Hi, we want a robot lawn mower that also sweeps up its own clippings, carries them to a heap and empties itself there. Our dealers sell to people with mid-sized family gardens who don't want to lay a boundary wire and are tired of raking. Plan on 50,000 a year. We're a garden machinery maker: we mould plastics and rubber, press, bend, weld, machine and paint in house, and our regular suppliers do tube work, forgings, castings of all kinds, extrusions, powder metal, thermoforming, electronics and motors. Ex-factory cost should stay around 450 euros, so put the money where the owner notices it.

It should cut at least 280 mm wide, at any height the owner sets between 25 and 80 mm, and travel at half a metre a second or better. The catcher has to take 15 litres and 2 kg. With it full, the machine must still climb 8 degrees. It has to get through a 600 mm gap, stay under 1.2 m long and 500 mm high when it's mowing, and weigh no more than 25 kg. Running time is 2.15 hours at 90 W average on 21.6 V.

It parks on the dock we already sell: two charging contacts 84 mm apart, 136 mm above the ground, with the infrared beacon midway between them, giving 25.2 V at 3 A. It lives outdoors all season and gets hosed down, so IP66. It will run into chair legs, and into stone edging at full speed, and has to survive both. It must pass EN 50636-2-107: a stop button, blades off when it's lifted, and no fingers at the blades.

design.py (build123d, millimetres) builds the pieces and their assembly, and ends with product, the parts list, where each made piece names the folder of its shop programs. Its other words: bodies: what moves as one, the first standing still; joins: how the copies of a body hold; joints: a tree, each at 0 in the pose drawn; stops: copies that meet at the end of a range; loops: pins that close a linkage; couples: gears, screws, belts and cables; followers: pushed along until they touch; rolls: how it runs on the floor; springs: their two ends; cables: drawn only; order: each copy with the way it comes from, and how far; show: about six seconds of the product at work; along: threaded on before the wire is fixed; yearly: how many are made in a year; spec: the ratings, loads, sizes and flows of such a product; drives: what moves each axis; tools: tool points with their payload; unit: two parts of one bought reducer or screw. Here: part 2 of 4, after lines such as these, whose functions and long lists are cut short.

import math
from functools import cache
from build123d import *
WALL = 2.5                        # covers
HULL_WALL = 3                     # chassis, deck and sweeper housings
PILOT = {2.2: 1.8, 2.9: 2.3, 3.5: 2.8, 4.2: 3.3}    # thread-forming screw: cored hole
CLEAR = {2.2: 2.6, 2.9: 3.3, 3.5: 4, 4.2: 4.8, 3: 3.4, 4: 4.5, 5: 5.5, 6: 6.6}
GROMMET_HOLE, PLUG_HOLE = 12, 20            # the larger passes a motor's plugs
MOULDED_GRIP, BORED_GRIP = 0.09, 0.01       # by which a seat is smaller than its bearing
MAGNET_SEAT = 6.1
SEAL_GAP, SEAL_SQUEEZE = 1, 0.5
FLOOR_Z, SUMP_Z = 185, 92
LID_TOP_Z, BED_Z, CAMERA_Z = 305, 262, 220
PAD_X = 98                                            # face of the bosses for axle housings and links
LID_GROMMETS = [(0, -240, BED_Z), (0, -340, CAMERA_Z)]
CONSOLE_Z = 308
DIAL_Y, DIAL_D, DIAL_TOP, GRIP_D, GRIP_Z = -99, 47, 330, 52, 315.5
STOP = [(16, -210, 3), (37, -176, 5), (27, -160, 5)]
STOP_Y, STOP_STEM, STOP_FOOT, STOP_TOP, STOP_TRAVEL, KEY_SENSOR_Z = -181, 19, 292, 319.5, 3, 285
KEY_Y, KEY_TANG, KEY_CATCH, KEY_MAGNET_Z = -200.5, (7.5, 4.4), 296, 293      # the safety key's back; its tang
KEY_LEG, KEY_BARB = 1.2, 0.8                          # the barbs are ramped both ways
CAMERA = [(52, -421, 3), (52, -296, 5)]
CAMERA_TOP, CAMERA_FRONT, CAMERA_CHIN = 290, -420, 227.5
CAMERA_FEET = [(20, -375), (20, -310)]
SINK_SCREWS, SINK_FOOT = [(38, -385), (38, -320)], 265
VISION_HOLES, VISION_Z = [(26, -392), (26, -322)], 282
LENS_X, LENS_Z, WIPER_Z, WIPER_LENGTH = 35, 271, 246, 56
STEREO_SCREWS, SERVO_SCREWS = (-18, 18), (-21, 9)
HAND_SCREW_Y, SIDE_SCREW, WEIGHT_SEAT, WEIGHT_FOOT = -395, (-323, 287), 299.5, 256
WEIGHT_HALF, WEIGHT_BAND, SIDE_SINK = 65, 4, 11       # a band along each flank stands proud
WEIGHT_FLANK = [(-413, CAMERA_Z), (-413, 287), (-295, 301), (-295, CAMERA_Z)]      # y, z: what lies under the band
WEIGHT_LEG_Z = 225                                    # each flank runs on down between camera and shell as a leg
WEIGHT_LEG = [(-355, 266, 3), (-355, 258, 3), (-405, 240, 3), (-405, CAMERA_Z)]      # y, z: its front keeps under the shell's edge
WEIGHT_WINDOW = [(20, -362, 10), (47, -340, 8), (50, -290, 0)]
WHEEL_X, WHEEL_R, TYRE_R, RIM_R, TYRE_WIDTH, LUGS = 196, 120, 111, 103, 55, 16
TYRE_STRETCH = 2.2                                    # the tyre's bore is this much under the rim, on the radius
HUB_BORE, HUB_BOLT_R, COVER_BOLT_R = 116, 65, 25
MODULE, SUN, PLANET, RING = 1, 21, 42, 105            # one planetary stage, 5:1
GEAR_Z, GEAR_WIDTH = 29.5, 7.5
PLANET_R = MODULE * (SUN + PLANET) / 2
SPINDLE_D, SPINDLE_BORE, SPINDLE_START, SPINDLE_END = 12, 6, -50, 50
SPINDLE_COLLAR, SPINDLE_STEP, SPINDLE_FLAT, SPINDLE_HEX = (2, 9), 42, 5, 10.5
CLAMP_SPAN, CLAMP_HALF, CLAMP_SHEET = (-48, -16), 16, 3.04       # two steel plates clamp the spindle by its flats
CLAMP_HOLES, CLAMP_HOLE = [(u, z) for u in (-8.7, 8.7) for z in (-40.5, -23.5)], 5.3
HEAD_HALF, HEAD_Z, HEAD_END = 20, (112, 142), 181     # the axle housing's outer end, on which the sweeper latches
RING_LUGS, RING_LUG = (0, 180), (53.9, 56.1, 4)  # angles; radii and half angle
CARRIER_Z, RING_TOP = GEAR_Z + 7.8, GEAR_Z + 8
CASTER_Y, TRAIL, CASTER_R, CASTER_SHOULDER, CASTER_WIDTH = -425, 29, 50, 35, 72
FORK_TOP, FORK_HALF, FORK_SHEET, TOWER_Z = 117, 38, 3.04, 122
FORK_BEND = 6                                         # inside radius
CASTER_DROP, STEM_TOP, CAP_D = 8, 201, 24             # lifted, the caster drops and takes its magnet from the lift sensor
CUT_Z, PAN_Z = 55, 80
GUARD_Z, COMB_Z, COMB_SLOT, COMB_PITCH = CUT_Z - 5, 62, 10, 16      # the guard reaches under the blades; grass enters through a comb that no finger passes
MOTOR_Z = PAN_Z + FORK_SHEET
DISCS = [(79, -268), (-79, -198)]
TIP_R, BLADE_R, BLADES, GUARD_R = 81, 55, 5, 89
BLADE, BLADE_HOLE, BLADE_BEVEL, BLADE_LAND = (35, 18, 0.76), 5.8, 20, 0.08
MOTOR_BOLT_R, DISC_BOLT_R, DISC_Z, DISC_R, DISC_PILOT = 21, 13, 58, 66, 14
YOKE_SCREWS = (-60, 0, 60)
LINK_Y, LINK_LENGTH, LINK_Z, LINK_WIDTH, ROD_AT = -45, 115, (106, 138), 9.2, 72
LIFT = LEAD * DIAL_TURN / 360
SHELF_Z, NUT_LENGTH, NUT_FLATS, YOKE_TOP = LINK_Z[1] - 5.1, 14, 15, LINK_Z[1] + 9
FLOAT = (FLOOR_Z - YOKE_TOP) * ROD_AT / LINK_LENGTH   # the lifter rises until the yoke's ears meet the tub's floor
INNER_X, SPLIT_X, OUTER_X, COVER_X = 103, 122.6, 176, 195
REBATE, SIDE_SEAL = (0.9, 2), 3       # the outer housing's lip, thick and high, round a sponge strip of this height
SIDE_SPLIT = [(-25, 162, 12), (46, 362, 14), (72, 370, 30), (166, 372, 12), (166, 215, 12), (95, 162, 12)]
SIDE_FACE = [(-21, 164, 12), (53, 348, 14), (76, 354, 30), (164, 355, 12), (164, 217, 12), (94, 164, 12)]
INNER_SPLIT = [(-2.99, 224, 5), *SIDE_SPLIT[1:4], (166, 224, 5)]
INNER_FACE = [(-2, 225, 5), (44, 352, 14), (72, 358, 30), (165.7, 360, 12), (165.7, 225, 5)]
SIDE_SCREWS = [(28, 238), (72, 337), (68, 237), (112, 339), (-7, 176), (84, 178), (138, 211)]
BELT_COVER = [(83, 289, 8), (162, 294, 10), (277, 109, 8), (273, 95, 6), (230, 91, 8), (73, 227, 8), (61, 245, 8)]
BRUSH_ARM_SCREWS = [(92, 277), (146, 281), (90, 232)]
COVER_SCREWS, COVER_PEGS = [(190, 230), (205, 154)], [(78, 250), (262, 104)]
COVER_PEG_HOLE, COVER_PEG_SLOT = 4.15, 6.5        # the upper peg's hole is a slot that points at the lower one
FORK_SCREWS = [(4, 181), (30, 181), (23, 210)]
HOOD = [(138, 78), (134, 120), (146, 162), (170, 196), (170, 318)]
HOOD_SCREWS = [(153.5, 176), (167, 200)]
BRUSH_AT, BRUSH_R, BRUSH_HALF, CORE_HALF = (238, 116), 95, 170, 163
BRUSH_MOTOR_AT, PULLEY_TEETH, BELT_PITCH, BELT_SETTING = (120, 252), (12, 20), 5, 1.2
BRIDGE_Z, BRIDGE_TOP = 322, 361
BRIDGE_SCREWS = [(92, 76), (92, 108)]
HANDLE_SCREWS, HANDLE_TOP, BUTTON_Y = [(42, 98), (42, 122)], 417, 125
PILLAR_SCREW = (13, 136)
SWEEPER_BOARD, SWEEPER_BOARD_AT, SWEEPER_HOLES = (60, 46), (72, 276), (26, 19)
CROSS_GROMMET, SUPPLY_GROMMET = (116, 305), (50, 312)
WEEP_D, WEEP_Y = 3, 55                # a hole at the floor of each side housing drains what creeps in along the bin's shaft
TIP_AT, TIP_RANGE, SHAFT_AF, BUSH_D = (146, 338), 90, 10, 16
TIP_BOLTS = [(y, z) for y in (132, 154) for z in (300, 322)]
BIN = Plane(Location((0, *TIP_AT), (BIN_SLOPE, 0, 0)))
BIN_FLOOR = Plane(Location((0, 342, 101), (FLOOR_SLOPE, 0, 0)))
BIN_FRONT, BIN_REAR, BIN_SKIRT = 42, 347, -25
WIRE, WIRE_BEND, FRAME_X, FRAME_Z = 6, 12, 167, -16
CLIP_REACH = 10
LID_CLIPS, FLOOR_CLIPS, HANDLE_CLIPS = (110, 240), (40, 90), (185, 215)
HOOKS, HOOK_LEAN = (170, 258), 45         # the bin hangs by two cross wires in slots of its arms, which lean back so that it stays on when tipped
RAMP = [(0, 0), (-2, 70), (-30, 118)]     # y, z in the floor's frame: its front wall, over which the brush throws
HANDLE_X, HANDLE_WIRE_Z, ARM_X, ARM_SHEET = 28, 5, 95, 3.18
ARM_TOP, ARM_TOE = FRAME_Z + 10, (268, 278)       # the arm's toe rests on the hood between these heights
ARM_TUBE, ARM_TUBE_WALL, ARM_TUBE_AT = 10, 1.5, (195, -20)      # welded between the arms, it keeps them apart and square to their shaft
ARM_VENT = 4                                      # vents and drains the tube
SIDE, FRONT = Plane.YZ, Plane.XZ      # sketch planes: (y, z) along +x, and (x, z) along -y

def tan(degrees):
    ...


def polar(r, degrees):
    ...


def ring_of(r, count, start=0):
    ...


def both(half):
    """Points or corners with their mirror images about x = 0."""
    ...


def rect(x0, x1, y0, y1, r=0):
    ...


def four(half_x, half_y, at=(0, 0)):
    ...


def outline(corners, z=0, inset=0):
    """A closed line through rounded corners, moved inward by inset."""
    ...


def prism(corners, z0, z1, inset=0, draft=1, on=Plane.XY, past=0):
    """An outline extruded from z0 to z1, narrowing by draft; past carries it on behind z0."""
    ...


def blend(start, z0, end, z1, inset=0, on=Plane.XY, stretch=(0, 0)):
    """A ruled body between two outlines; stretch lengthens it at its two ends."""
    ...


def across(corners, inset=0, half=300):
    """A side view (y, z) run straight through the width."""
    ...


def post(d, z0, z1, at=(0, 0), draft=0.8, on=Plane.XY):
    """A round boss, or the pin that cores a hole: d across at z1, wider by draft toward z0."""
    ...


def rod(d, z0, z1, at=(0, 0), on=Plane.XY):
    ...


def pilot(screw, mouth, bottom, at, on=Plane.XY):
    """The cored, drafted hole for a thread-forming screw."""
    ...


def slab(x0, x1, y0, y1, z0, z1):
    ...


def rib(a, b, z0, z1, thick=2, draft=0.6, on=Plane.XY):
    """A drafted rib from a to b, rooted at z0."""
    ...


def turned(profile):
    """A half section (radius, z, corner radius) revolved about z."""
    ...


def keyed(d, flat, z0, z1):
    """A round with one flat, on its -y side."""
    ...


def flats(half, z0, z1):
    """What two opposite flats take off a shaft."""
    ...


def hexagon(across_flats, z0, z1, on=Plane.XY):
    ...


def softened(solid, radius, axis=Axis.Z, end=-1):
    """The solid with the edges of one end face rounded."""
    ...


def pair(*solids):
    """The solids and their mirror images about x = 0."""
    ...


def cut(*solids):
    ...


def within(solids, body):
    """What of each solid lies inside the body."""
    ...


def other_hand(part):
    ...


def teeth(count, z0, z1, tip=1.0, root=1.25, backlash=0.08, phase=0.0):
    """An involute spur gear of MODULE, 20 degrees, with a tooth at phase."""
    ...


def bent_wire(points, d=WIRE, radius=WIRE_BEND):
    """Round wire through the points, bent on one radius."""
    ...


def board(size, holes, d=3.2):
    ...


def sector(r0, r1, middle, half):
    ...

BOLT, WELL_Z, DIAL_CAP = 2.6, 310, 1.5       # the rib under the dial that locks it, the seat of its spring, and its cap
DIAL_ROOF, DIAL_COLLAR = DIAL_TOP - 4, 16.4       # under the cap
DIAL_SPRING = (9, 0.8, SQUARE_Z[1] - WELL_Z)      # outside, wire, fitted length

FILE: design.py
@cache
def make_dial_cap():
    """Stretches 4 % over the dial's collar."""
    d, under = DIAL_D - 6.3, DIAL_TOP - DIAL_CAP
    with BuildPart() as cap:
        add(rod(d, DIAL_ROOF, DIAL_TOP))
        cut(rod(d - 3, 320, under) - rod(DIAL_COLLAR + 3, 320, under), rod(DIAL_COLLAR - 0.7, 320, under))
    return cap.part


@cache
def make_dial_grip():
    with BuildPart() as grip:
        add(softened(post(GRIP_D, GRIP_Z, 326.5), 1))
        cut(post(DIAL_D - 1.1, CONSOLE_Z, DIAL_TOP), *[rod(2.2, 315, 327, p) for p in ring_of(GRIP_D / 2 + 0.3, 36)])
    return grip.part


STOP_SPRING = (12, 0.8, STOP_TOP - 2 - (CONSOLE_Z - 4))


def coil(outside, wire, length):
    with BuildPart() as spring:
        with BuildSketch():
            Circle(outside / 2)
            Circle(outside / 2 - wire, mode=Mode.SUBTRACT)
        extrude(amount=length)
    return spring.part


def make_dial_spring():
    return coil(*DIAL_SPRING)


def make_stop_spring():
    return coil(*STOP_SPRING)


def stop_body(inset):
    skirt_z = CONSOLE_Z - 4 + STOP_TRAVEL
    body = prism(both(STOP), skirt_z, STOP_TOP - 4.5, inset, 1.5, past=inset).fuse(prism(both(STOP), STOP_TOP - 4.5, STOP_TOP - inset, inset + (STOP_TOP - 4.5 - skirt_z) * tan(1.5), 28))
    return body - prism(rect(-10, 10, KEY_Y - 20, KEY_Y + 1.5, 1), 300, 325, -inset, -1)


@cache
def make_stop_button():
    top = STOP_TOP - 2
    with BuildPart() as button:
        add(stop_body(0))
        cut(stop_body(2))
        add([*[post(7, top + 1, STOP_FOOT, p) for p in both([(STOP_STEM, STOP_Y)])], post(8.8, top + 1, 296, (0, STOP_Y))])
        cut(*[pilot(3.5, STOP_FOOT, top - 1, p) for p in both([(STOP_STEM, STOP_Y)])], post(3.6, 295, top, (0, STOP_Y)))
    return button.part


@cache
def make_safety_key():
    back, (half, thick) = -KEY_Y, KEY_TANG
    with BuildPart() as key:
        add(prism(rect(-9.3, 9.3, 304, STOP_TOP - 2, 1.5), back, back + 9.5, on=FRONT))
        # a tang for the magnet between two barbed legs
        inner, crest, tip = half - KEY_LEG, half + KEY_BARB, KEY_CATCH - 4
        leg = [(inner, 305), (inner, tip), (half - 0.2, tip), (crest, KEY_CATCH - 1.5), (crest, KEY_CATCH - 1.2), (half, KEY_CATCH - 0.1), (half, 305)]
        add([prism(rect(-4.4, 4.4, KEY_MAGNET_Z - 4.4, 305, 1), back, back + thick, on=FRONT), *pair(prism(leg, back, back + thick, on=FRONT))])
        cut(prism(rect(-7, 7, 306.3, STOP_TOP - 4.3, 1), back + 10.5, back + 2.5, on=FRONT), rod(MAGNET_SEAT, back + thick - 3, back + 9, (0, KEY_MAGNET_Z), FRONT))
    return key.part


# ---------------------------------------------------------------- camera
CAMERA_RIM = both([(CAMERA[0][0], CAMERA_FRONT, 4), CAMERA[1]])


@cache
def make_camera_seal():
    """A smaller sponge strip than the lid's."""
    with BuildPart() as seal:
        add(prism(CAMERA_RIM, CAMERA_TOP - SEAL_GAP, CAMERA_TOP + SEAL_SQUEEZE, 0.3, 0))
        cut(prism(CAMERA_RIM, CAMERA_TOP - 5, CAMERA_TOP + 5, 2, 0))
    return seal.part


def camera_window():
    return prism(rect(-46, 46, 234, 283, 4), 415, 425, 0, -1, FRONT)


@cache
def make_camera_housing():
    with BuildPart() as housing:
        add(prism(both(CAMERA), CAMERA_TOP - SEAL_GAP, CAMERA_Z, 0, -0.55))
        cut(prism([(-430, CAMERA_CHIN - 0.5), (CAMERA_FRONT, CAMERA_CHIN), (CAMERA_FRONT, 300), (-430, 300)], -60, 60, 0, 0, SIDE))
        add(prism(both([(48, -443, 8), (72, -425, 12), (72, -330, 3)]), CAMERA_Z, CAMERA_Z + 2))       # apron under the shell's opening
        cut(prism(CAMERA_RIM, CAMERA_TOP, CAMERA_Z + WALL, 2.2, 0.55, past=1), camera_window())
        add([*[post(12, CAMERA_Z + 1, SINK_FOOT, p) for p in both(SINK_SCREWS)], *[post(7, CAMERA_Z + 1, CAMERA_Z + 15, p) for p in both(CAMERA_FEET)]])
        cut(*[post(7.6, CAMERA_Z - 1, SINK_FOOT - 3, p) for p in both(SINK_SCREWS)], *[rod(CLEAR[3.5], 255, 270, p) for p in both(SINK_SCREWS)])
        cut(*[pilot(3.5, CAMERA_Z, CAMERA_Z + 12.5, p) for p in both(CAMERA_FEET)], rod(15.2, 215, 225, LID_GROMMETS[1]))       # seals on the grommet's flange
    return housing.part


@cache
def make_camera_face():
    back, wiper = -CAMERA_FRONT, (0, WIPER_Z)
    with BuildPart() as face:
        add(softened(prism(rect(-51.5, 51.5, 228, CAMERA_TOP, 7), back, back + 4, on=FRONT), 1.5, Axis.Y, 0))
        cut(prism(rect(-47.5, 47.5, LENS_Z - 15.5, LENS_Z + 15.5, 5), back + 2, back + 5, 0, 0, FRONT), prism(rect(-23, 23, LENS_Z - 8, LENS_Z + 8, 2), back + 1.5, back + 5, 0, 0, FRONT))
        cut(prism([(-22, 253), (-11, 236, 3), (11, 236, 3), (15, 241), (48, 241, 2), (48, 253, 2)], back + 3, back + 5, 0, 0, FRONT))      # where the wiper parks
        cut(*[rod(20, 410, 430, (x, LENS_Z), FRONT) for x in (-LENS_X, LENS_X)], rod(5.4, 410, 430, wiper, FRONT), rod(6.6, 410, back + 1.1, wiper, FRONT))
        seats = [*[((x, LENS_Z), 9) for x in STEREO_SCREWS], *[((x, WIPER_Z), 6) for x in SERVO_SCREWS]]
        add([post(4.6, back + 0.5, back - high, p, 1.2, FRONT) for p, high in seats])
        cut(*[pilot(2.2, back - high, back - 0.3, p, FRONT) for p, high in seats])
    return face.part


@cache
def sink_casting():
    """The camera's lid: fins run out at the front and form chevrons behind the rear camera's hump."""
    top = CAMERA_TOP + 3
    with BuildPart() as sink:
        add(prism(both(CAMERA), CAMERA_TOP, top, 0, 1.5))
        add([rib((x, -420), (x, -362), top - 0.5, top + 4.5, 2.2, 3) for x in range(-35, 36, 5) if abs(x) > 6])
        add([rib((x, -420), (x, -403), top - 0.5, top + 4.5, 2.2, 3) for x in (-5, 0, 5)])
        chevrons = [[(-60, y - 36), (0, y), (60, y - 36), (60, y - 33), (0, y + 3), (-60, y - 33)] for y in (-330.5 + 7 * k for k in range(9))]
        add(within([prism(c, top - 0.5, top + 6.2, 0, 3) for c in chevrons], prism(rect(-49, 49, -352, -299), top - 1, 305, 0, 3)))
        hump = rect(-16, 16, -358, -330, 6)
        add([softened(prism(hump, top - 0.5, 311, 0, 8), 2), post(10, top - 0.5, WEIGHT_SEAT, (0, HAND_SCREW_Y), 3)])
        cut(prism(hump, CAMERA_TOP, 308, 2.7, 8, past=1), rod(12, 305, 315, (0, -344)))
        # feet, bosses for the vision board and the pad on its processor
        add([*[post(6, CAMERA_TOP + 1, SINK_FOOT, p, 1) for p in both(SINK_SCREWS)], *[post(6, CAMERA_TOP + 1, VISION_Z, p, 2) for p in both(VISION_HOLES)]])
        add([prism(rect(-11, 11, -384, -364, 2), CAMERA_TOP + 1, 286.5, 0, 3), post(8, CAMERA_TOP + 1, VISION_Z + 1.5, (0, HAND_SCREW_Y), 3)])
        cut(post(3, WEIGHT_SEAT + 1, WEIGHT_SEAT - 12, (0, HAND_SCREW_Y), 1.5))
    return sink.part


@cache
def make_heat_sink():
    with BuildPart() as sink:
        add(sink_casting())
        cut(rod(5, WEIGHT_SEAT - 11.5, 305, (0, HAND_SCREW_Y)), rod(4.2, WEIGHT_SEAT - 12.5, 305, (0, HAND_SCREW_Y)), *[rod(PILOT[3.5], SINK_FOOT - 1, SINK_FOOT + 11.5, p) for p in both(SINK_SCREWS)])
        cut(*[rod(2.4, VISION_Z - 1, VISION_Z + 8.6, p) for p in both(VISION_HOLES)])
    return sink.part


@cache
def make_wiper_arm():
    """Along +x from its hub; z points away from the glass."""
    with BuildPart() as arm:
        with BuildSketch():
            Circle(6.5)
            with Locations((WIPER_LENGTH / 2, 0)):
                RectangleRounded(WIPER_LENGTH, 7, 2)
        extrude(amount=3)
        add(post(10, 2, 4.5))
        cut(keyed(5.04, 2.02, -1, 3), rod(2.3, 0, 6), slab(14, WIPER_LENGTH - 3, -0.75, 0.75, -1, 1.2), prism(rect(12, WIPER_LENGTH - 3, -1.5, 1.5, 1), 4, 2.4))
    return arm.part


@cache
def weight_body():
    """Its roof is a shallow trough between two ridges, closed by a crest round the window."""
    roof = blend(both([(80, CAMERA_Z), (80, 293.5), (44, 305.5), (39, 304)]), 430, both([(80, CAMERA_Z), (80, 307), (50, 322), (43, 320)]), 300, 0, FRONT)
    half = WEIGHT_HALF + WEIGHT_BAND + 1
    body = prism(both([(61.5, -423, 2), (half, -401, 2), (half, -305, 3)]), WEIGHT_FOOT, 325, 0, 1.2, past=WEIGHT_FOOT - WEIGHT_LEG_Z)
    crest = prism(both(WEIGHT_WINDOW), 321, 306, -4.5, -8) & body
    return (body & roof).fuse(crest, prism(rect(-10, 10, -405, -378, 8), 303, 315, 0, 3))


@cache
def weight_casting():
    tunnel = prism(both([(54, CAMERA_Z, 0), (53, WEIGHT_SEAT, 3)]), 290, 430, 0, 0, FRONT)
    tunnel = tunnel.cut(*pair(prism(rect(39, 56, -415, -356), 305, 294.5, 0, 2)))       # solid beside the heat sink
    window = prism(both(WEIGHT_WINDOW), 295, 330, 0, -1.5)
    chin = across([(-430, CAMERA_Z), (-430, WEIGHT_FOOT), (-412, WEIGHT_FOOT), *WEIGHT_LEG], half=90)
    return weight_body().cut(tunnel, window, chin, *pair(prism(WEIGHT_FLANK, WEIGHT_HALF, 80, 0, 0, SIDE)))


@cache
def make_counterweight():
    with BuildPart() as weight:
        add(weight_casting())
        cut(rod(CLEAR[5], 295, 320, (0, HAND_SCREW_Y)), *pair(rod(4, 50, 70, SIDE_SCREW, SIDE)))
        cut(*pair(post(2, WEIGHT_HALF + 1, WEIGHT_HALF + 1 - SIDE_SINK / 2, SIDE_SCREW, 45, SIDE)))
    return weight.part


# ---------------------------------------------------------------- drive wheel; z runs outward from the tyre's inner face
@cache
def make_spindle():
    r, (near, far) = SPINDLE_D / 2, SPINDLE_COLLAR
    with BuildPart() as spindle:
        add(turned([(0, SPINDLE_START), (r - 0.7, SPINDLE_START), (r, SPINDLE_START + 0.7), (r, near), (8, near), (8, far), (r, far), (r, SPINDLE_STEP - 0.4), (r - 0.4, SPINDLE_STEP),
                    (5, SPINDLE_STEP), (5, SPINDLE_END - 0.5), (4.5, SPINDLE_END), (0, SPINDLE_END)]))
        cut(*flats(SPINDLE_FLAT, *CLAMP_SPAN), rod(20, CARRIER_Z, SPINDLE_STEP + 1) - hexagon(SPINDLE_HEX, 30, 50))
        cut(rod(SPINDLE_BORE, SPINDLE_START - 1, far), rod(5, -9, 9, (0, (near + far) / 2), FRONT))       # phase wires and sensor loom leave on opposite sides
    return spindle.part


CLAMP_OUTLINE = rect(-CLAMP_HALF, CLAMP_HALF, CLAMP_SPAN[0] + 0.15, CLAMP_SPAN[1] - 0.15, 2)


@cache
def make_clamp_plate():
    with BuildPart() as plate:
        add(prism(CLAMP_OUTLINE, 0, CLAMP_SHEET, 0, 0))
        cut(*[rod(CLAMP_HOLE, -1, 4, p) for p in CLAMP_HOLES])
    return plate.part


def seat(d, mouth, floor):
    """A bored seat with its lead-in chamfer."""
    step = math.copysign(0.5, floor - mouth)
    return turned([(0, mouth - step), (d / 2 + 1, mouth - step), (d / 2, mouth + step), (d / 2, floor), (0, floor)])


def hub_casting():
    """The hub shell before its seats are bored."""
    body = turned([(57.5, 3), (70, 3), (69.9, 6), (61.6, 6, 1), (60.8, 46, 4), (16.8, 46, 1), (16.4, 53.5, 1.5), (0, 53.5), (0, 51), (10, 51), (10.1, 50), (12.3, 50), (12.6, 43), (56.3, 43, 1)])
    inner, _, half = RING_LUG
    stops = [prism(sector(inner, 57.5, a + way * (half + 1.4), 1.4), 43.5, RING_TOP + 0.3, 0, 1.5) for a in RING_LUGS for way in (-1, 1)]
    return body.fuse(*stops, *[post(9, 5, 13, p, 2) for p in ring_of(HUB_BOLT_R, 6)], *[post(9, 45, 49, p, 2) for p in ring_of(COVER_BOLT_R, 3)])


@cache
def make_hub_shell():
    with BuildPart() as shell:
        add(hub_casting())
        cut(seat(HUB_BORE, 3, RING_TOP), seat(26 - BORED_GRIP, 43, SPINDLE_END))
        cut(*[rod(4, 0, 14, p) for p in ring_of(HUB_BOLT_R, 6)], *[rod(4, 42, 50, p) for p in ring_of(COVER_BOLT_R, 3)])
    return shell.part


SPIGOT_D, FLANGE_R = HUB_BORE - 0.04, 70
HUB_SEAL, SEAL_GROOVE = (59.75, 0.75), 1.15       # O-ring 118 x 1.5


def hub_cover_casting():
    body = turned([(7.2, -13), (16.5, -13, 1.5), (17.2, 0, 1), (FLANGE_R + 0.3, 0), (FLANGE_R + 0.4, 3), (HUB_BORE / 2 + 0.45, 3), (HUB_BORE / 2 + 0.3, 6), (55, 6), (54.7, 3), (13.6, 3), (13.3, -6), (10.6, -6), (10.4, -11), (7.3, -11)])
    r, floor = HUB_SEAL[0], 3 - SEAL_GROOVE
    groove = turned([(r - 1, floor), (r + 1, floor), (r + 1.15, 4), (r - 1.15, 4)])
    return body.cut(groove, *[rod(CLEAR[4], -1, 4, p) for p in ring_of(HUB_BOLT_R, 6)])


@cache
def make_hub_cover():
    with BuildPart() as cover:
        add(hub_cover_casting())
        r = SPIGOT_D / 2
        cut(seat(28 - BORED_GRIP, 3, -6), rod(22, -11, 0), turned([(r, 3), (FLANGE_R, 3), (FLANGE_R, -1), (75, -1), (75, 6.5), (r - 1, 6.5), (r, 5.5)]))
    return cover.part


SUN_SPIGOT = (17, 7.8)      # diameter, flat


@cache
def make_sun_gear():
    with BuildPart() as sun:
        add([teeth(SUN, GEAR_Z, GEAR_Z + GEAR_WIDTH), keyed(*SUN_SPIGOT, 27, GEAR_Z + 1)])
        cut(rod(SPINDLE_D + 1, 20, 40))
    return sun.part


@cache
def make_planet_gear():
    top = GEAR_Z + GEAR_WIDTH
    with BuildPart() as planet:
        add(teeth(PLANET, GEAR_Z, top, phase=180 / PLANET))
        cut(post(34, GEAR_Z - 1, GEAR_Z + 2), post(34, top + 1, top - 2.5) - post(12, top - 3, top + 2), rod(6.25, 20, 40))
    return planet.part


@cache
def make_ring_gear(outside=HUB_BORE + 0.08):
    """Its lugs carry the torque into the hub shell."""
    with BuildPart() as ring:
        add([rod(outside, GEAR_Z, RING_TOP), *[prism(sector(*RING_LUG[:2], a, RING_LUG[2]), GEAR_Z - 2.5, GEAR_Z + 1, 0, 0) for a in RING_LUGS]])
        cut(teeth(RING, GEAR_Z - 1, GEAR_Z + 9, 1.2, 0.9, -0.08, 180 / RING))
    return ring.part


@cache
def make_carrier(pin_hole=6):
    with BuildPart() as carrier:
        add(prism([(*p, 8) for p in ring_of(PLANET_R + 16, 3)], CARRIER_Z, CARRIER_Z + 4.5, 0, 0))
        cut(prism([(*p, 0.4) for p in ring_of((SPINDLE_HEX + 0.03) / math.sqrt(3), 6)], 30, 45, 0, 0), *[rod(pin_hole, 30, 45, p) for p in ring_of(PLANET_R, 3)])
    return carrier.part


PLANET_PIN = [(0, 29.6), (4.7, 29.6), (5, 29.9), (5, 31.3), (3.02, 31.3), (3.02, 41.4), (2.7, 41.8), (0, 41.8)]


def revolved(profile):
    with BuildPart() as piece:
        with BuildSketch(Plane.XZ):
            Polygon(*profile, align=None)
        revolve(axis=Axis.Z)
    return piece.part


@cache
def make_planet_pin():
    return revolved(PLANET_PIN)


@cache
def make_rim():
    with BuildPart() as rim:
        add(turned([(18.5, -3), (108, -3), (108, 0), (RIM_R, 0), (RIM_R - 0.5, 50), (RIM_R - 2.8, 50), (RIM_R - 3.3, 0), (18.5, 0)]))
        add([rib(polar(73, a), polar(RIM_R - 2, a), -1, 40, 2.4) for a in range(0, 360, 30)])
        add([rib(polar(RIM_R - 2, a), polar(RIM_R + 2.5, a), -1, 44, 3.4) for a in range(15, 360, 90)])      # keys for the tyre
        cut(*[rod(CLEAR[4], -4, 1, p) for p in ring_of(HUB_BOLT_R, 6)])
    return rim.part


@cache
def make_tyre():
    middle, bore = TYRE_WIDTH / 2, RIM_R - TYRE_STRETCH
    lug = [(TYRE_R - 5, -4.6), (WHEEL_R, -2, 1), (WHEEL_R, 2, 1), (TYRE_R - 5, 4.6)]
    with BuildPart() as tyre:
        add(turned([(bore, 0), (TYRE_R - 1, 0, 2), (TYRE_R, middle), (TYRE_R - 1, TYRE_WIDTH, 3), (RIM_R - 0.4, TYRE_WIDTH), (RIM_R - 0.5, 52.5), (96, 52.5), (96, 50), (bore - 0.5, 50)]))
        inner, outer = prism(lug, middle, 0.5, 0, 0.6), prism(lug, middle, TYRE_WIDTH + 1.3, 0, 0.6)      # the outer row runs over the shoulder
        add([row.rotate(Axis.Z, 360 * (k + half) / LUGS) for k in range(LUGS) for row, half in ((inner, 0), (outer, 0.5))])
        cut(*[rib(polar(bore - 2, a), polar(RIM_R + 2.5, a), -1, 44.5, 3.4) for a in range(15, 360, 90)])
    return tyre.part


@cache
def make_tyre_ring():
    """Clamps the tyre's lip on the rim."""
    return revolved([(84, 52.5), (102.3, 52.5), (102.2, 54.6), (101.5, 55.2), (90.5, 55.2), (90.5, 54.5), (84, 54.5)])


@cache
def make_wheel_cover():
    with BuildPart() as cover:
        add(turned([(17.5, 49), (42, 49, 3), (53, 54.5, 1), (90.2, 54.5), (90.16, 56.2), (53, 57.5, 2), (41.5, 51.5, 1), (34.8, 51.5), (34.8, 55), (33, 55), (33, 51.5), (17.5, 51.5)]))
        cut(*[rod(CLEAR[4], 48, 52, p) for p in ring_of(COVER_BOLT_R, 3)])
    return cover.part


@cache
def make_wheel_cap():
    """Stretches 2 % over the cover's collar."""
    with BuildPart() as cap:
        add(turned([(0, 55.1), (34, 55.1), (34, 52.3), (34.8, 51.5), (37, 51.5), (36.9, 57.3, 1), (33.4, 57.3), (33.2, 56.8), (32.2, 56.8), (32, 57.3), (0, 57.5)]))
        cut(prism(rect(-2.5, 2.5, -38, -34.4), 58, 56, 0, 3))      # notch to prise it off
    return cap.part


# ---------------------------------------------------------------- caster; the origin is on the swivel axis, on the floor
def channel(half, base, tip, y0, y1, sheet, bend):
    """Sheet bent to a U: half wide inside, its outer face at base, its legs reaching to tip; bend is the inside radius."""
    far = tip + math.copysign(30, tip - base)
    inside = base + math.copysign(sheet, tip - base)
    outer = prism([(-half - sheet, base, bend + sheet), (half + sheet, base, bend + sheet), (half + sheet, tip), (-half - sheet, tip)], -y0, -y1, 0, 0, FRONT)
    return outer - prism([(-half, inside, bend), (half, inside, bend), (half, far), (-half, far)], 1 - y0, -1 - y1, 0, 0, FRONT)


FORK_SIDE = [(-18, FORK_TOP + 5), (-18, 100), (TRAIL - 10, CASTER_R - 12, 8), (TRAIL + 13, CASTER_R - 12, 8), (22, 100), (22, FORK_TOP + 5)]


@cache
def make_caster_fork():
    with BuildPart() as fork:
        add(channel(FORK_HALF, FORK_TOP, 30, -30, 50, FORK_SHEET, FORK_BEND) & across(FORK_SIDE))
        cut(rod(8.2, 105, 120), rod(8.2, -50, 50, (TRAIL, CASTER_R), SIDE))
    return fork.part


STEM_GROOVE = FLOOR_Z + HULL_WALL + 1 + CASTER_DROP
CASTER_STEM = [(0, 103), (3.3, 103), (4, 103.7), (4, FORK_TOP), (8, FORK_TOP), (8, TOWER_Z - 1), (5, TOWER_Z - 1), (5, STEM_TOP - 0.5), (4.5, STEM_TOP), (0, STEM_TOP)]
CASTER_PIN = [(0, 44), (6, 44), (6.5, 43.5), (6.5, 41.1), (4, 41.1), (4, -44.5), (3.5, -45), (0, -45)]
PIN_GROOVE, BUSH_SEAT, CASTER_HUB_R, TYRE_BORE = -42.15, FORK_HALF - 1.4, 32.5, 63.4


@cache
def make_caster_stem():
    with BuildPart() as stem:
        add(turned(CASTER_STEM))
        cut(rod(12, STEM_GROOVE, STEM_GROOVE + 1.05) - rod(8, 180, 210))
    return stem.part


@cache
def make_caster_pin():
    with BuildPart() as pin:
        add(turned(CASTER_PIN))
        cut(rod(10, PIN_GROOVE, PIN_GROOVE + 0.95) - rod(7, -50, 0))
    return pin.part


@cache
def make_caster_hub():
    half, r = CASTER_WIDTH / 2, CASTER_HUB_R
    profile = [(4.6, half - 5.6), (5, half - 5.6), (5, BUSH_SEAT), (7, BUSH_SEAT), (7.5, 1.3, 1), (r - 2.6, 1.3, 1), (r - 2.1, half), (r, half)]
    with BuildPart() as hub:
        add(turned([(4.2, 0), *profile, (r + 0.5, 0), *[(p[0], -p[1], *p[2:]) for p in profile[::-1]]]))
        add([rib(polar(6.8, a), polar(r - 1.6, a), way, way * 28, 2) for a in range(0, 360, 60) for way in (-1, 1)])
    return hub.part

@cache
def make_caster_tyre():
    half, drop = CASTER_WIDTH / 2, CASTER_R - CASTER_SHOULDER
    crown = Axis((CASTER_R - (half ** 2 + drop ** 2) / (2 * drop), 0, 0), (0, 1, 0))
    groove = Solid.revolve(Face(outline([(CASTER_R - 0.7, 0), (CASTER_R + 0.7, -2), (CASTER_R + 0.7, 2)])), 64, crown).rotate(crown, -32)
    with BuildPart() as tyre:
        with BuildSketch(Plane.XZ):
            with BuildLine():
                ThreePointArc((CASTER_SHOULDER, -half), (CASTER_R, 0), (CASTER_SHOULDER, half))
                Polyline((CASTER_SHOULDER, half), (TYRE_BORE / 2, half), (TYRE_BORE / 2, -half), (CASTER_SHOULDER, -half))
            make_face()
        revolve(axis=Axis.Z)
        cut(*[groove.rotate(Axis.Z, a) for a in range(9, 360, 18)])      # tread
    return tyre.part


# ---------------------------------------------------------------- cutting deck
PIVOT_Y = LINK_Y - LINK_LENGTH


def pan_body(inset):
    guards = [post(2 * (GUARD_R - inset) - 1, GUARD_Z - inset, PAN_Z - inset, (x, y), 1.5) for x, y in DISCS]
    return prism(rect(-101, 101, -240, PIVOT_Y + 14, 8), GUARD_Z, PAN_Z - inset, inset, 1.5, past=inset).fuse(*guards).clean()


def motor_seats():
    return [*[rod(19, 70, 90, p) for p in DISCS], *[rod(CLEAR[4], 70, 90, (x + u, y + v)) for x, y in DISCS for u, v in ring_of(MOTOR_BOLT_R, 3, 90)]]


@cache
def make_deck():
    with BuildPart() as deck:
        add(pan_body(0))
        cut(pan_body(HULL_WALL))
        ribs = [(DISCS[0], a) for a in (-135, -90, -45, 0)] + [(DISCS[1], a) for a in (135, 180, 225, 270)]
        add([rib(Vector(*p) + polar(44, a), Vector(*p) + polar(GUARD_R - 5, a), PAN_Z - 1, PAN_Z + 8, 2.4) for p, a in ribs])
        cut(*[prism([(x - COMB_SLOT / 2, 40), (x + COMB_SLOT / 2, 40), (x + COMB_SLOT / 2 - 0.4, COMB_Z), (x - COMB_SLOT / 2 + 0.4, COMB_Z)], 250 if 90 < x < 100 else 90, 370, 0, 0, FRONT)
              for x in range(-9 * COMB_PITCH, 9 * COMB_PITCH + 1, COMB_PITCH)])      # one slot spares the pan's side wall
        cut(*motor_seats())
        cut(*[rod(CLEAR[5], 70, 85, (x, PIVOT_Y)) for x in YOKE_SCREWS])
    return deck.part


YOKE_SIDE = [(PIVOT_Y - 9.5, PAN_Z - 5), (PIVOT_Y + 9.5, PAN_Z - 5), (PIVOT_Y + 9.5, YOKE_TOP, 6), (PIVOT_Y - 9.5, YOKE_TOP, 6)]

YOKE_PLATE = [(-88, PIVOT_Y + 9.5), (-88, -176, 3), (-110, -182, 8), (-110, -230, 20), (-20, -236, 30), (52, -299, 20), (110, -299, 24), (110, -244, 20), (88, -225, 20), (88, PIVOT_Y + 9.5)]


@cache
def make_deck_yoke():
    """Carries both motors and the guard, and hangs on the links."""
    with BuildPart() as yoke:
        add(channel(PAD_X - FORK_SHEET, PAN_Z, 160, PIVOT_Y - 20, PIVOT_Y + 20, FORK_SHEET, FORK_SHEET) & across(YOKE_SIDE))
        add(prism(YOKE_PLATE, PAN_Z, MOTOR_Z, 0, 0))
        cut(*motor_seats(), *[rod(CLEAR[5], 70, 90, (x, PIVOT_Y)) for x in YOKE_SCREWS], *[rod(6.1, -110, 110, (PIVOT_Y, z), SIDE) for z in LINK_Z])
    return yoke.part


@cache
def make_link():
    """An I-beam along x from its eye on the chassis."""
    bar, half = rect(-8, LINK_LENGTH + 8, -8, 8, 7.5), LINK_WIDTH / 2
    with BuildPart() as link:
        for way in (-1, 1):
            add(prism(bar, 0, way * half))
            bosses = [post(d, 0, way * (half + 1), (x, 0), 1) for d, x in ((12.8, 0), (8.6, ROD_AT), (12.8, LINK_LENGTH))]
            cut(prism(rect(5, LINK_LENGTH - 5, -6.1, 6.1, 0.6), way * (half + 1), way * 1.25).cut(*bosses))
        cut(rod(8.2, -6, 6), rod(8.2, -6, 6, (LINK_LENGTH, 0)), rod(CLEAR[5], -6, 6, (ROD_AT, 0)))
    return link.part


ROD_HALF = PAD_X + 0.4


@cache
def make_cross_rod():
    with BuildPart() as bar:
        Cylinder(5, 2 * ROD_HALF)
        cut(*[rod(5, way * ROD_HALF, way * (ROD_HALF - 13)) for way in (-1, 1)], *[rod(4.2, way * ROD_HALF, way * (ROD_HALF - 16)) for way in (-1, 1)])
    return bar.part


LIFTER_FOOT = SHELF_Z - 3 - math.ceil(LIFT + FLOAT + NUT_LENGTH / 2)      # its socket keeps half the nut when the deck rises fully from the lowest cut


def nut_section(play=0):
    half = NUT_FLATS / 2 + play
    return rect(-half, half, -half, half, 4)


@cache
def make_lifter():
    """Forks the cross rod and rests on the lead screw's nut, from which it rises when the deck floats."""
    shelf, finger = rect(-22, 22, -25, 16.8, 3), SHELF_Z + 10.2
    with BuildPart() as lifter:
        add(prism(shelf, SHELF_Z, SHELF_Z - 12))
        cut(prism(shelf, SHELF_Z - 3, SHELF_Z - 14, 2.2, -1))
        add([prism(nut_section(3.3), SHELF_Z - 1, LIFTER_FOOT, 0, 0.6), *[rib((x, -24), (x, -5), SHELF_Z - 1, SHELF_Z - 11) for x in (-8.5, 8.5)]])
        add([prism(rect(-8, 8, -7.4, 8, 3), SHELF_Z - 1, finger + 3, 0, 0.6), slab(-5, 5, -23, -6, finger, finger + 3)])
        cut(prism(rect(-5.2, 5.2, -27, -7.2), finger, LIFTER_FOOT - 1, 0, -0.6), post(10.8, finger + 4, SHELF_Z - 4))
        cut(prism(nut_section(0.3), SHELF_Z - 3, LIFTER_FOOT - 1, 0, -0.6))
    return lifter.part


@cache
def make_disc():
    top, bore = DISC_Z + WALL, DISC_PILOT / 2 + 0.05
    with BuildPart() as disc:
        add(turned([(bore, DISC_Z), (DISC_R, DISC_Z), (DISC_R - 0.2, top + 5.5), (DISC_R - 2.4, top + 5.5), (DISC_R - 2.6, top), (bore, top)]))
        add([rib(polar(20, a), polar(DISC_R - 2, a), top - 1, top + 4) for a in range(0, 360, 36)])
        add([boss for p in ring_of(BLADE_R, BLADES) for boss in (post(10.5, top - 1, top + 5, p), rod(10.5, CUT_Z + 1.2, DISC_Z + 1, p))])
        cut(*[rod(5, 50, 70, p) for p in ring_of(BLADE_R, BLADES)], *[rod(CLEAR[3.5], 50, 70, p) for p in ring_of(DISC_BOLT_R, 3)])
    return disc.part


@cache
def make_disc_hub():
    base = DISC_Z + WALL
    with BuildPart() as hub:
        add([post(36, base, base + 2.5, draft=2), post(13, base + 1, 76, draft=1), *[post(6.4, base + 1, 72, p, 1) for p in ring_of(DISC_BOLT_R, 3)]])
        add(rod(DISC_PILOT, base + 1, DISC_Z + 0.3) - rod(9, 50, base))      # centres the disc
        socket = post(8, 77, 64) - prism(rect(-6, 6, -8, -3.5), 64, 78, 0, 0.6)
        cut(socket, rod(CLEAR[4], 55, 64), *[post(2.6, base - 1, 73, p, 1) for p in ring_of(DISC_BOLT_R, 3)])
    return hub.part


BLADE_OUTLINE = rect(TIP_R - BLADE_R - BLADE[0], TIP_R - BLADE_R, -BLADE[1] / 2, BLADE[1] / 2, 1)


@cache
def make_blade():
    half, run = BLADE[1] / 2, 2 / tan(BLADE_BEVEL)
    with BuildPart() as blade:
        add(prism(BLADE_OUTLINE, 0, BLADE[2], 0, 0))
        bevel = [(half, BLADE_LAND), (half + 1, BLADE_LAND), (half + 1, BLADE_LAND + 2), (half - run, BLADE_LAND + 2)]
        cut(rod(BLADE_HOLE, -1, 2), *[prism([(way * y, z) for y, z in bevel], -20, 40, 0, 0, SIDE) for way in (-1, 1)])
    return blade.part


BLADE_SOCKET = (2.5, 0.8)      # key, floor
BLADE_SCREW = [(0, -7.2), (1.6, -7.2), (2, -6.8), (2, -2.2), (1.55, -2.2), (1.55, -1.2), (2.75, -1.2), (2.75, 0), (4.5, 0), (4.5, 1.5), (3.6, 2.6), (0, 2.6)]


@cache
def make_blade_screw():
    with BuildPart() as shoulder_screw:
        add(turned(BLADE_SCREW))
        cut(hexagon(*BLADE_SOCKET, 3))
    return shoulder_screw.part


# ---------------------------------------------------------------- sweeper
def outer_body(inset):
    body = softened(blend(SIDE_SPLIT, SPLIT_X + REBATE[1], SIDE_FACE, OUTER_X, inset, SIDE, (0, -inset)), 10 - inset, Axis.X)
    return body.fuse(prism(SIDE_SPLIT, SPLIT_X - inset, SPLIT_X + REBATE[1], inset, 0, SIDE))


def outer_housing():
    inside = OUTER_X - HULL_WALL
    with BuildPart() as housing:
        add(outer_body(0))
        cut(outer_body(HULL_WALL))
        cut(prism(SIDE_SPLIT, SPLIT_X - 1, SPLIT_X + REBATE[1], REBATE[0], 0, SIDE))
        add([*[post(7, inside + 1, 146, p, on=SIDE) for p in SIDE_SCREWS], *[post(7, inside + 1, 161, p, on=SIDE) for p in FORK_SCREWS + BRUSH_ARM_SCREWS]])
        cut(*[pilot(3.5, 146, inside - 1, p, SIDE) for p in SIDE_SCREWS], *[pilot(3.5, OUTER_X, 163, p, SIDE) for p in FORK_SCREWS + BRUSH_ARM_SCREWS])
    return housing.part


@cache
def make_side_seal():
    """Sponge strip as it lies on the inner housing's rim."""
    with BuildPart() as seal:
        add(prism(SIDE_SPLIT, 0, SIDE_SEAL, REBATE[0] + 0.1, 0, SIDE))
        cut(prism(SIDE_SPLIT, -1, SIDE_SEAL + 1, HULL_WALL, 0, SIDE))
    return seal.part


def motor_screws():
    """Two lie on the belt's middle line and two beside its strands, where a driver reaches them."""
    way = Vector(*BRUSH_AT) - Vector(*BRUSH_MOTOR_AT)
    return ring_of(15.5, 4, math.degrees(math.atan2(way.Y, way.X)))


def motor_holes():
    """Slots for the brush motor's spigot and its four M3 screws, along which the belt is set."""
    motor = Vector(*BRUSH_MOTOR_AT)
    way = SIDE.from_local_coords(Vector(*BRUSH_AT) - motor)
    holes = [(12.4, motor), *[(CLEAR[3], motor + p) for p in motor_screws()]]
    return [prism(rect(-d / 2 - BELT_SETTING, d / 2 + BELT_SETTING, -d / 2, d / 2, d / 2 - 0.2), 170, 182, 0, 0, Plane(SIDE.from_local_coords(p), way, SIDE.z_dir)) for d, p in holes]


@cache
def make_left_housing():
    with BuildPart() as housing:
        add(outer_housing())
        cut(*motor_holes())
    return housing.part


@cache
def make_right_housing():
    return other_hand(outer_housing())


APRON_X = SPLIT_X - HULL_WALL      # under its dish, the inner housing closes the outer one with a flat apron


def inner_body(inset):
    dish = softened(blend(INNER_SPLIT, APRON_X, INNER_FACE, INNER_X, inset, SIDE, (0, -inset)), 3.6 - inset, Axis.X, 0)
    return dish.fuse(prism(INNER_SPLIT if inset else SIDE_SPLIT, APRON_X, SPLIT_X + inset, inset, 0, SIDE))


def inner_housing():
    with BuildPart() as housing:
        add(inner_body(0))
        cut(inner_body(HULL_WALL))
        add([post(12.4, INNER_X + 1 if p[1] > INNER_FACE[0][1] else APRON_X + 1, 146, p, 1, SIDE) for p in SIDE_SCREWS])
        cut(*[post(7.8, INNER_X - 1, 143, p, 1, SIDE) for p in SIDE_SCREWS], *[rod(CLEAR[3.5], 140, 150, p, SIDE) for p in SIDE_SCREWS])
        # the tongue that drops into the axle bracket and the ledge that carries the bridge
        add(prism(rect(3, 18, 200, 225.5), APRON_X + 1, 114.2, 0, 0.6, SIDE))
        cut(prism(rect(5.5, 15.5, 202.5, 222), SPLIT_X + 1, 117, 0, 0.6, SIDE))
        add(prism(rect(66, 118, BRIDGE_Z - 3.1, BRIDGE_Z + 0.05), INNER_X + 1, 85, 0, 0.6, SIDE))
        cut(*[rod(CLEAR[4.2], 310, 330, p) for p in BRIDGE_SCREWS], rod(GROMMET_HOLE, 100, 108, CROSS_GROMMET, SIDE), rod(BUSH_D + 0.7, 100, 108, TIP_AT, SIDE))
        cut(rod(WEEP_D, APRON_X - 1, SPLIT_X + 1, (WEEP_Y, SIDE_SPLIT[0][1] + HULL_WALL + WEEP_D / 2), SIDE))
    return housing.part


@cache
def make_left_inner_housing():
    return inner_housing()


@cache
def make_right_inner_housing():
    seats = four(*SWEEPER_HOLES, SWEEPER_BOARD_AT)
    with BuildPart() as housing:
        add(inner_housing())
        add([post(6, INNER_X + 1, 114, p, 1.2, SIDE) for p in seats])
        cut(*[pilot(2.9, 114, INNER_X + 2, p, SIDE) for p in seats], *[rod(CLEAR[4], 100, 108, p, SIDE) for p in TIP_BOLTS], rod(GROMMET_HOLE, 100, 108, SUPPLY_GROMMET, SIDE))
    return other_hand(housing.part)


@cache
def make_clip_fork():
    """Straddles the axle housing's head. Its slit front leg hooks under it, and lets go when its tab is pulled forward.."""
    (foot, top), near, hook, play = HEAD_Z, HEAD_HALF + 0.25, 2.5, 0.3
    back = -near - 6
    with BuildPart() as fork:
        add(prism([(back, foot + 2), (back - 9, foot - 2, 1), (back - 9, foot - 7, 1), (-near - 3, foot - 10, 1), (hook - near, foot - 1.4), (hook - near, foot - play), (-near, foot - play),
                   (-near, 170, 1), (2.5 - near, 170, 1), (2.5 - near, top + 0.06), (near, top + 0.06), (near, foot + 4), (near + 3, foot - 4, 1), (near + 11, foot - 4, 3), (near + 11, 150, 20),
                   (40, 172, 8), (32, 219, 7), (14, 219, 7), (back, 180, 20)], 0, 4, 0, 0.6))
        cut(*[rod(CLEAR[3.5], -1, 5, p) for p in FORK_SCREWS])
    return fork.part


def brush_arm():
    """Carries the brush's bearing and the hood, and backs the belt cover."""
    upper, lower = COVER_PEGS
    with BuildPart() as arm:
        add(prism(BELT_COVER, OUTER_X, OUTER_X + 3, 0, 0, SIDE))
        with BuildSketch(SIDE.offset(OUTER_X)), Locations(upper):
            SlotOverall(COVER_PEG_SLOT, COVER_PEG_HOLE, math.degrees(math.atan2(lower[1] - upper[1], lower[0] - upper[0])))
        extrude(amount=3, mode=Mode.SUBTRACT)
        add(post(32, OUTER_X + 1, CORE_HALF + 3, BRUSH_AT, on=SIDE))
        cut(rod(26 - MOULDED_GRIP, 160, CORE_HALF + 11, BRUSH_AT, SIDE), rod(21, 170, 180, BRUSH_AT, SIDE), rod(COVER_PEG_HOLE, 170, 180, lower, SIDE))
        cut(*[rod(CLEAR[3.5], 170, 180, p, SIDE) for p in COVER_SCREWS + HOOD_SCREWS + BRUSH_ARM_SCREWS])
    return arm.part


@cache
def make_left_brush_arm():
    with BuildPart() as arm:
        add(brush_arm())
        cut(*motor_holes())
    return arm.part


@cache
def make_right_brush_arm():
    return other_hand(brush_arm())


@cache
def make_left_belt_cover():
    base = OUTER_X + 3
    with BuildPart() as cover:
        add(softened(prism(BELT_COVER, base, COVER_X, 0, 2, SIDE), 1.5, Axis.X))
        cut(prism(BELT_COVER, base, COVER_X - 3, 2.3, 2, SIDE, past=1), prism(BELT_COVER, COVER_X + 1, COVER_X - 1, 8, 20, SIDE))
        add([*[post(7, COVER_X - 2.5, base, p, on=SIDE) for p in COVER_SCREWS], *[post(3.9, COVER_X - 2.5, OUTER_X + 0.2, p, 0.7, SIDE) for p in COVER_PEGS]])
        cut(*[pilot(3.5, base, COVER_X - 3.2, p, SIDE) for p in COVER_SCREWS])
    return cover.part


@cache
def make_right_belt_cover():
    return other_hand(make_left_belt_cover())


def hood_body(inset, half=300):
    """All that lies behind the hood's front face."""
    (y0, z0), *bends, (y1, z1) = HOOD
    return across([(y0 + 2, z0 - 21), *[(*p, 40) for p in bends], (y1, z1 + 20), (300, z1 + 20), (300, z0 - 21)], inset, half)


@cache
def make_hood():
    """Leads the clippings over the brush into the bin."""
    with BuildPart() as hood:
        add(hood_body(0, OUTER_X) & slab(-200, 200, 100, 200, HOOD[0][1], HOOD[-1][1]))
        add(pair(*[prism(rect(OUTER_X - 13, OUTER_X, z - 3.2, z + 3.2), -175, 3.3 - y, 0, 0, FRONT) for y, z in HOOD_SCREWS]))
        add([rib((x, 100), (x, 198), -175, -128, 2.8, on=FRONT) & hood_body(-6) for x in (-130, -65, 0, 65, 130)])
        # where the bin's arms stop, ribs back the hood against the inner housings
        add(pair(*[rib((ARM_X - 4, z), (SPLIT_X - 5, z), -HOOD[-1][0] - 1, -INNER_SPLIT[-1][0] - 0.1, 2, on=FRONT) for z in ARM_TOE]))
        cut(hood_body(WALL), *pair(*[pilot(3.5, OUTER_X, OUTER_X - 11, p, SIDE) for p in HOOD_SCREWS]))
    return hood.part


CORE_BORE = 9.6


def core_section():
    """A hub with four channels for the bristle strips."""
    arm = [(6.5, -4), (17, -4), (17, -1.6), (15, -1.6), (15, -2.4), (8.5, -2.4), (8.5, 2.4), (15, 2.4), (15, 1.6), (17, 1.6), (17, 4), (6.5, 4)]
    return [tuple(Vector(*p).rotate(Axis.Z, a))[:2] for a in range(0, 360, 90) for p in arm]


@cache
def make_brush_core():
    with BuildPart() as core:
        with BuildSketch():
            Polygon(*core_section(), align=None)
            Circle(CORE_BORE / 2, mode=Mode.SUBTRACT)
        extrude(amount=CORE_HALF, both=True)
        cut(*[rod(10, way * CORE_HALF, way * (CORE_HALF - 26)) for way in (-1, 1)])
    return core.part


BRUSH_STUB = [(0, -24), (4.5, -24), (5.02, -23), (5.02, 0), (10, 0), (10, 2.4), (7, 2.4), (7, 3), (5, 3), (5, 27), (4.5, 27.5), (0, 27.5)]


@cache
def make_brush_stub():
    return revolved(BRUSH_STUB)


def bridge_body(inset):
    plan = both([(INNER_X - 0.5, 58, 5), (INNER_X - 0.5, 120, 5), (88, 122, 1), (88, 200, 8)])
    brow = across([(40, 300), (40, BRIDGE_TOP - 28), (88, BRIDGE_TOP + 20), (220, BRIDGE_TOP + 20), (220, 300)], inset)
    return softened(prism(plan, BRIDGE_Z, BRIDGE_TOP - inset, inset, 1.5, past=inset), 3.2 - inset) & brow


def bridge_undercut():
    """Room for the bin's shaft and the hood."""
    return across([(126, 310), (129, 347), (220, 347), (220, 310)], half=130)


@cache
def make_bridge():
    inside, ((x, front), (_, rear)) = BRIDGE_TOP - HULL_WALL, HANDLE_SCREWS
    with BuildPart() as bridge:
        add(bridge_body(0))
        cut(bridge_body(HULL_WALL))
        add([*[post(7.8, inside + 1, BRIDGE_Z, p) for p in both(BRIDGE_SCREWS)], *[post(8, inside + 1, inside - 14, p) for p in both(HANDLE_SCREWS)]])
        ribs = [*[((-105, v), (105, v)) for v in (front, rear, 165)], *[((u, 55), (u, 205)) for u in (-x, x)]]
        add(within([rib(a, b, inside + 1, inside - 10, 2) for a, b in ribs], bridge_body(1.5)))
        cut(*[hole for p in both(BRIDGE_SCREWS) for hole in (post(4.4, BRIDGE_Z - 1, BRIDGE_Z + 16, p), pilot(4.2, BRIDGE_Z + 16, inside - 1, p))])
        cut(bridge_undercut(), *[pilot(4.2, BRIDGE_TOP, inside - 12, p) for p in both(HANDLE_SCREWS)])
        cut(rod(8, 350, 365, (0, 110)), *[rod(CLEAR[4.2], 355, 365, p) for p in both([PILLAR_SCREW])])
        # grooves on its top, a band along its front and a notch before the handle
        cut(*pair(*[slab(u - 0.8, u + 0.8, 116 if u > 55 else 152, 194, BRIDGE_TOP - 0.6, 365) for u in range(8, 73, 16)]))
        add(prism(rect(-96, 96, 57, 60), BRIDGE_Z, 333, 0, 1.5))
        cut(prism(both([(30, 354), (35, BRIDGE_TOP + 1)]), -50, -67, 0, 0, FRONT) - bridge_body(1))
    return bridge.part


def handle_body(inset):
    low, high = (147.8, 147.1) if inset > 2 else (146.6, 147.3)       # both faces of the rear wall draw downward
    foot, top = both([(31, 68, 9), (31, low, 0)]), both([(19, 103, 9), (19, high, 0)])
    grip = softened(prism(rect(-17.5, 17.5, 144.3, 275, 7), 403, 424 - inset, inset, 2, past=inset), 6.5 - inset)
    return [blend(foot, BRIDGE_TOP, top, HANDLE_TOP, inset, stretch=(inset, -inset)), grip]


@cache
def make_sweeper_handle():
    (x, front), (_, rear) = HANDLE_SCREWS
    ear = rect(24, x + 12, front - 13, rear + 13, 5)
    with BuildPart() as handle:
        add([*handle_body(0), *pair(prism(ear, BRIDGE_TOP, 376, 0, 2))])
        cut(*handle_body(3), rod(12.2, 410, 420, (0, BUTTON_Y)))
        add([rib((-15.5, y), (15.5, y), 421.5, 405, 2) & handle_body(1)[1] for y in (180, 210, 240)])
        add(pair(post(7.6, HANDLE_TOP - 2, BRIDGE_TOP, PILLAR_SCREW, 0.7)))
        cut(*pair(post(4.4, BRIDGE_TOP - 1, BRIDGE_TOP + 16, PILLAR_SCREW), pilot(4.2, BRIDGE_TOP + 16, HANDLE_TOP - 4, PILLAR_SCREW)))
        for y in (front, rear):
            cut(*pair(prism(rect(22, x + 9, y - 10.5, y + 10.5, 3), 377, BRIDGE_TOP + 3) - handle_body(0)[0], rod(CLEAR[4.2], 355, 370, (x, y))))
    return handle.part


@cache
def make_sweeper_button():
    cap = rect(-15, 15, -17, 15, 6)
    with BuildPart() as button:
        add(softened(prism(cap, 0, 7, 0, 3), 2))
        cut(prism(cap, 0, 5, 2, 3, past=1))
        add(post(9, 6, 1.5))
        cut(rod(6.1, 0, 5))
    return button.part


@cache
def make_sweeper_board():
    return board(SWEEPER_BOARD, four(*SWEEPER_HOLES))


SHAFT_SPAN = (-128, 116)
ARM_STOP = ARM_X + ARM_SHEET + 0.3      # the bin's arms lie between the bush and the motor's output


@cache
def make_tip_shaft():
    with BuildPart() as shaft:
        add(hexagon(SHAFT_AF, *SHAFT_SPAN))
    return shaft.part


@cache
def make_shaft_bush():
    """Turns with the hexagon shaft in the left inner housing; its closed end locates the shaft."""
    with BuildPart() as bush:
        add([rod(BUSH_D + 6, INNER_X - 2.7, INNER_X - 0.2), post(BUSH_D, INNER_X - 1, SHAFT_SPAN[1] + 2.2), post(BUSH_D, INNER_X - 2, ARM_STOP)])
        cut(prism(ring_of((SHAFT_AF + 0.05) / math.sqrt(3), 6), SHAFT_SPAN[1] + 0.1, 95, 0, -0.6))
    return bush.part


# ---------------------------------------------------------------- bin; lid and arms are drawn in BIN's frame
def in_bin(y, z, radius=0):
    p = BIN.to_local_coords(Vector(0, y, z))
    return p.Y, p.Z, radius


def arm_hook(v):
    """The corners of a slot, from its rear to its front."""
    half, lean = WIRE / 2 + 0.15, math.radians(HOOK_LEAN)
    along, beside, seat = Vector(math.sin(lean), math.cos(lean)), Vector(math.cos(lean), -math.sin(lean)) * half, Vector(v, FRAME_Z + 0.15)
    mouth = lambda p: p + along * ((ARM_TOP - p.Y) / along.Y)
    return [(*tuple(p)[:2], r) for p, r in ((mouth(seat + beside), 3), (seat + beside - along * half, half - 0.01), (seat - beside - along * half, half - 0.01), (mouth(seat - beside), 1))]


HOOD_BACK = HOOD[-1][0] + WALL
ARM_SIDE = [(-13, -13, 8), in_bin(HOOD_BACK + 2, HOOD[-1][1] + 4, 2), in_bin(HOOD_BACK + 2, ARM_TOE[1] + 3), in_bin(HOOD_BACK, ARM_TOE[1]), in_bin(HOOD_BACK, ARM_TOE[0], 1),
            in_bin(HOOD_BACK + 11, ARM_TOE[0], 4), (52, -38, 20), (HOOKS[0], -36, 60), (HOOKS[1] + 26, -27, 6), (HOOKS[1] + 26, ARM_TOP, 4),
            *arm_hook(HOOKS[1]), *arm_hook(HOOKS[0]), (80, ARM_TOP, 30), (-13, 15, 8)]


@cache
def make_bin_arm():
    with BuildPart() as arm:
        add(prism(ARM_SIDE, 0, ARM_SHEET, 0, 0, SIDE))
        cut(hexagon(SHAFT_AF + 0.1, -1, 5, SIDE), rod(ARM_VENT, -1, 5, ARM_TUBE_AT, SIDE))
    return arm.part


@cache
def make_arm_tube():
    with BuildPart() as tube:
        with BuildSketch():
            Circle(ARM_TUBE / 2)
            Circle(ARM_TUBE / 2 - ARM_TUBE_WALL, mode=Mode.SUBTRACT)
        extrude(amount=ARM_X, both=True)
    return tube.part


def arm_places():
    return (ARM_X, -ARM_X - ARM_SHEET)


def bin_lid_body(inset):
    roof = blend(both([(190, -45, 0), (190, 8, 0), (124, 29, 12)]), -BIN_FRONT, both([(190, -45, 0), (190, -8, 0), (140, 15, 12)]), -BIN_REAR, inset, FRONT, (30, 10))
    return roof & prism(rect(-OUTER_X, OUTER_X, 20, BIN_REAR, 9), BIN_SKIRT, 40, inset, 1, past=inset)


def lid_clips():
    """The wire's x, the screw's x, and y and z of each clip under the lid."""
    return [*[(way * FRAME_X, way * (FRAME_X - CLIP_REACH), v, FRAME_Z + WIRE / 2) for way in (1, -1) for v in LID_CLIPS],
            *[(way * HANDLE_X, way * (HANDLE_X + CLIP_REACH), v, HANDLE_WIRE_Z + WIRE / 2) for way in (1, -1) for v in HANDLE_CLIPS]]


@cache
def make_bin_lid():
    seats, guide = [((x, v), z) for _, x, v, z in lid_clips()], ARM_X + ARM_SHEET + 1.8
    with BuildPart() as lid:
        add(bin_lid_body(0))
        cut(bin_lid_body(WALL))
        inside = [*[post(7, 35, z, p) for p, z in seats], *[rib((x, v), (wire + math.copysign(7, wire - x), v), 30, z, 2.4) for wire, x, v, z in lid_clips()],
                  rib((-180, 255), (180, 255), 30, 8, 2.2), *pair(rib((guide, 185), (guide, 260), 30, ARM_TOP - 6, 2.4))]       # the last keep its arms between them
        add(within(inside, bin_lid_body(1)))
        cut(*within([pilot(3.5, z, z + 34, p) for p, z in seats], bin_lid_body(WALL - 0.3)))
        # the front is notched for the bridge and slotted for the sweeper's handle
        cut(prism(both([(200, 0, 0), (200, BIN_FRONT, 0), (91, BIN_FRONT, 3), (91, 72, 3), (36, 72, 3), (36, 160, 8)]), -40, 45, 0, 0))
        add(pair(softened(prism(rect(174.5, 184, 90, 108, 2.5), BIN_SKIRT, 14), 1.5)))       # the latch's cover
        cut(*pair(prism(rect(176.5, 181.8, 92.3, 105.7, 1), BIN_SKIRT, 11, past=1)))
    return lid.part


FLOOR_LENGTH, FLOOR_WIRE_Z = 148, WALL + WIRE / 2


@cache
def make_bin_floor():
    plan = both([(OUTER_X, 0, 3), (OUTER_X, FLOOR_LENGTH, 10)])
    with BuildPart() as floor:
        add(prism(plan, 6, 0, 0, 3))
        cut(prism(plan, 6, WALL, WALL, 3, past=1))
        (_, foot), knee, (lip, top) = RAMP
        add(across([(0, foot + 1), (*knee, 20), (lip, top), (lip + 2.9, top), (knee[0] + WALL, knee[1] + 0.7, 22.5), (WALL + 0.3, foot + 1)], half=FRAME_X + 4))
        add([rib((x, 2), (x, 114), 2, 5.5, 1.8) for x in range(-120, 121, 40)])
        cut(*[rod(CLEAR[4], -1, 4, p) for p in both([(FRAME_X - CLIP_REACH, v) for v in FLOOR_CLIPS])])
    return floor.part


def frame_corners():
    """A side frame at x = 0: from the top front to the rear, down, forward along the floor, up its ramp and over the brush."""
    top = [BIN.from_local_coords((0, v, FRAME_Z)) for v in (35, 333)]
    floor = [BIN_FLOOR.from_local_coords((0, *p)) for p in ((120, FLOOR_WIRE_Z), (8, FLOOR_WIRE_Z), (6, RAMP[1][1] + 2), (RAMP[2][0] + 3, RAMP[2][1] + 10))]
    return [*top, *floor, Vector(0, HOOD_BACK + 9, 224)]


def frame_path():
    a, b, *others = frame_corners()
    return [a + (b - a) * 0.602, b, *others, a, a + (b - a) * 0.598]


def handle_path():
    half = [BIN.from_local_coords((HANDLE_X, 230, HANDLE_WIRE_Z)), BIN.from_local_coords((HANDLE_X, 104, HANDLE_WIRE_Z)), Vector(HANDLE_X, 275, 414), Vector(HANDLE_X, 394, 430)]
    return half + [Vector(-p.X, p.Y, p.Z) for p in half[::-1]]


@cache
def make_bin_frame():
    wire = bent_wire(frame_path())
    with BuildPart() as frame:
        add(wire)
    return frame.part


@cache
def make_bin_handle():
    wire = bent_wire(handle_path())
    with BuildPart() as handle:
        add(wire)
    return handle.part
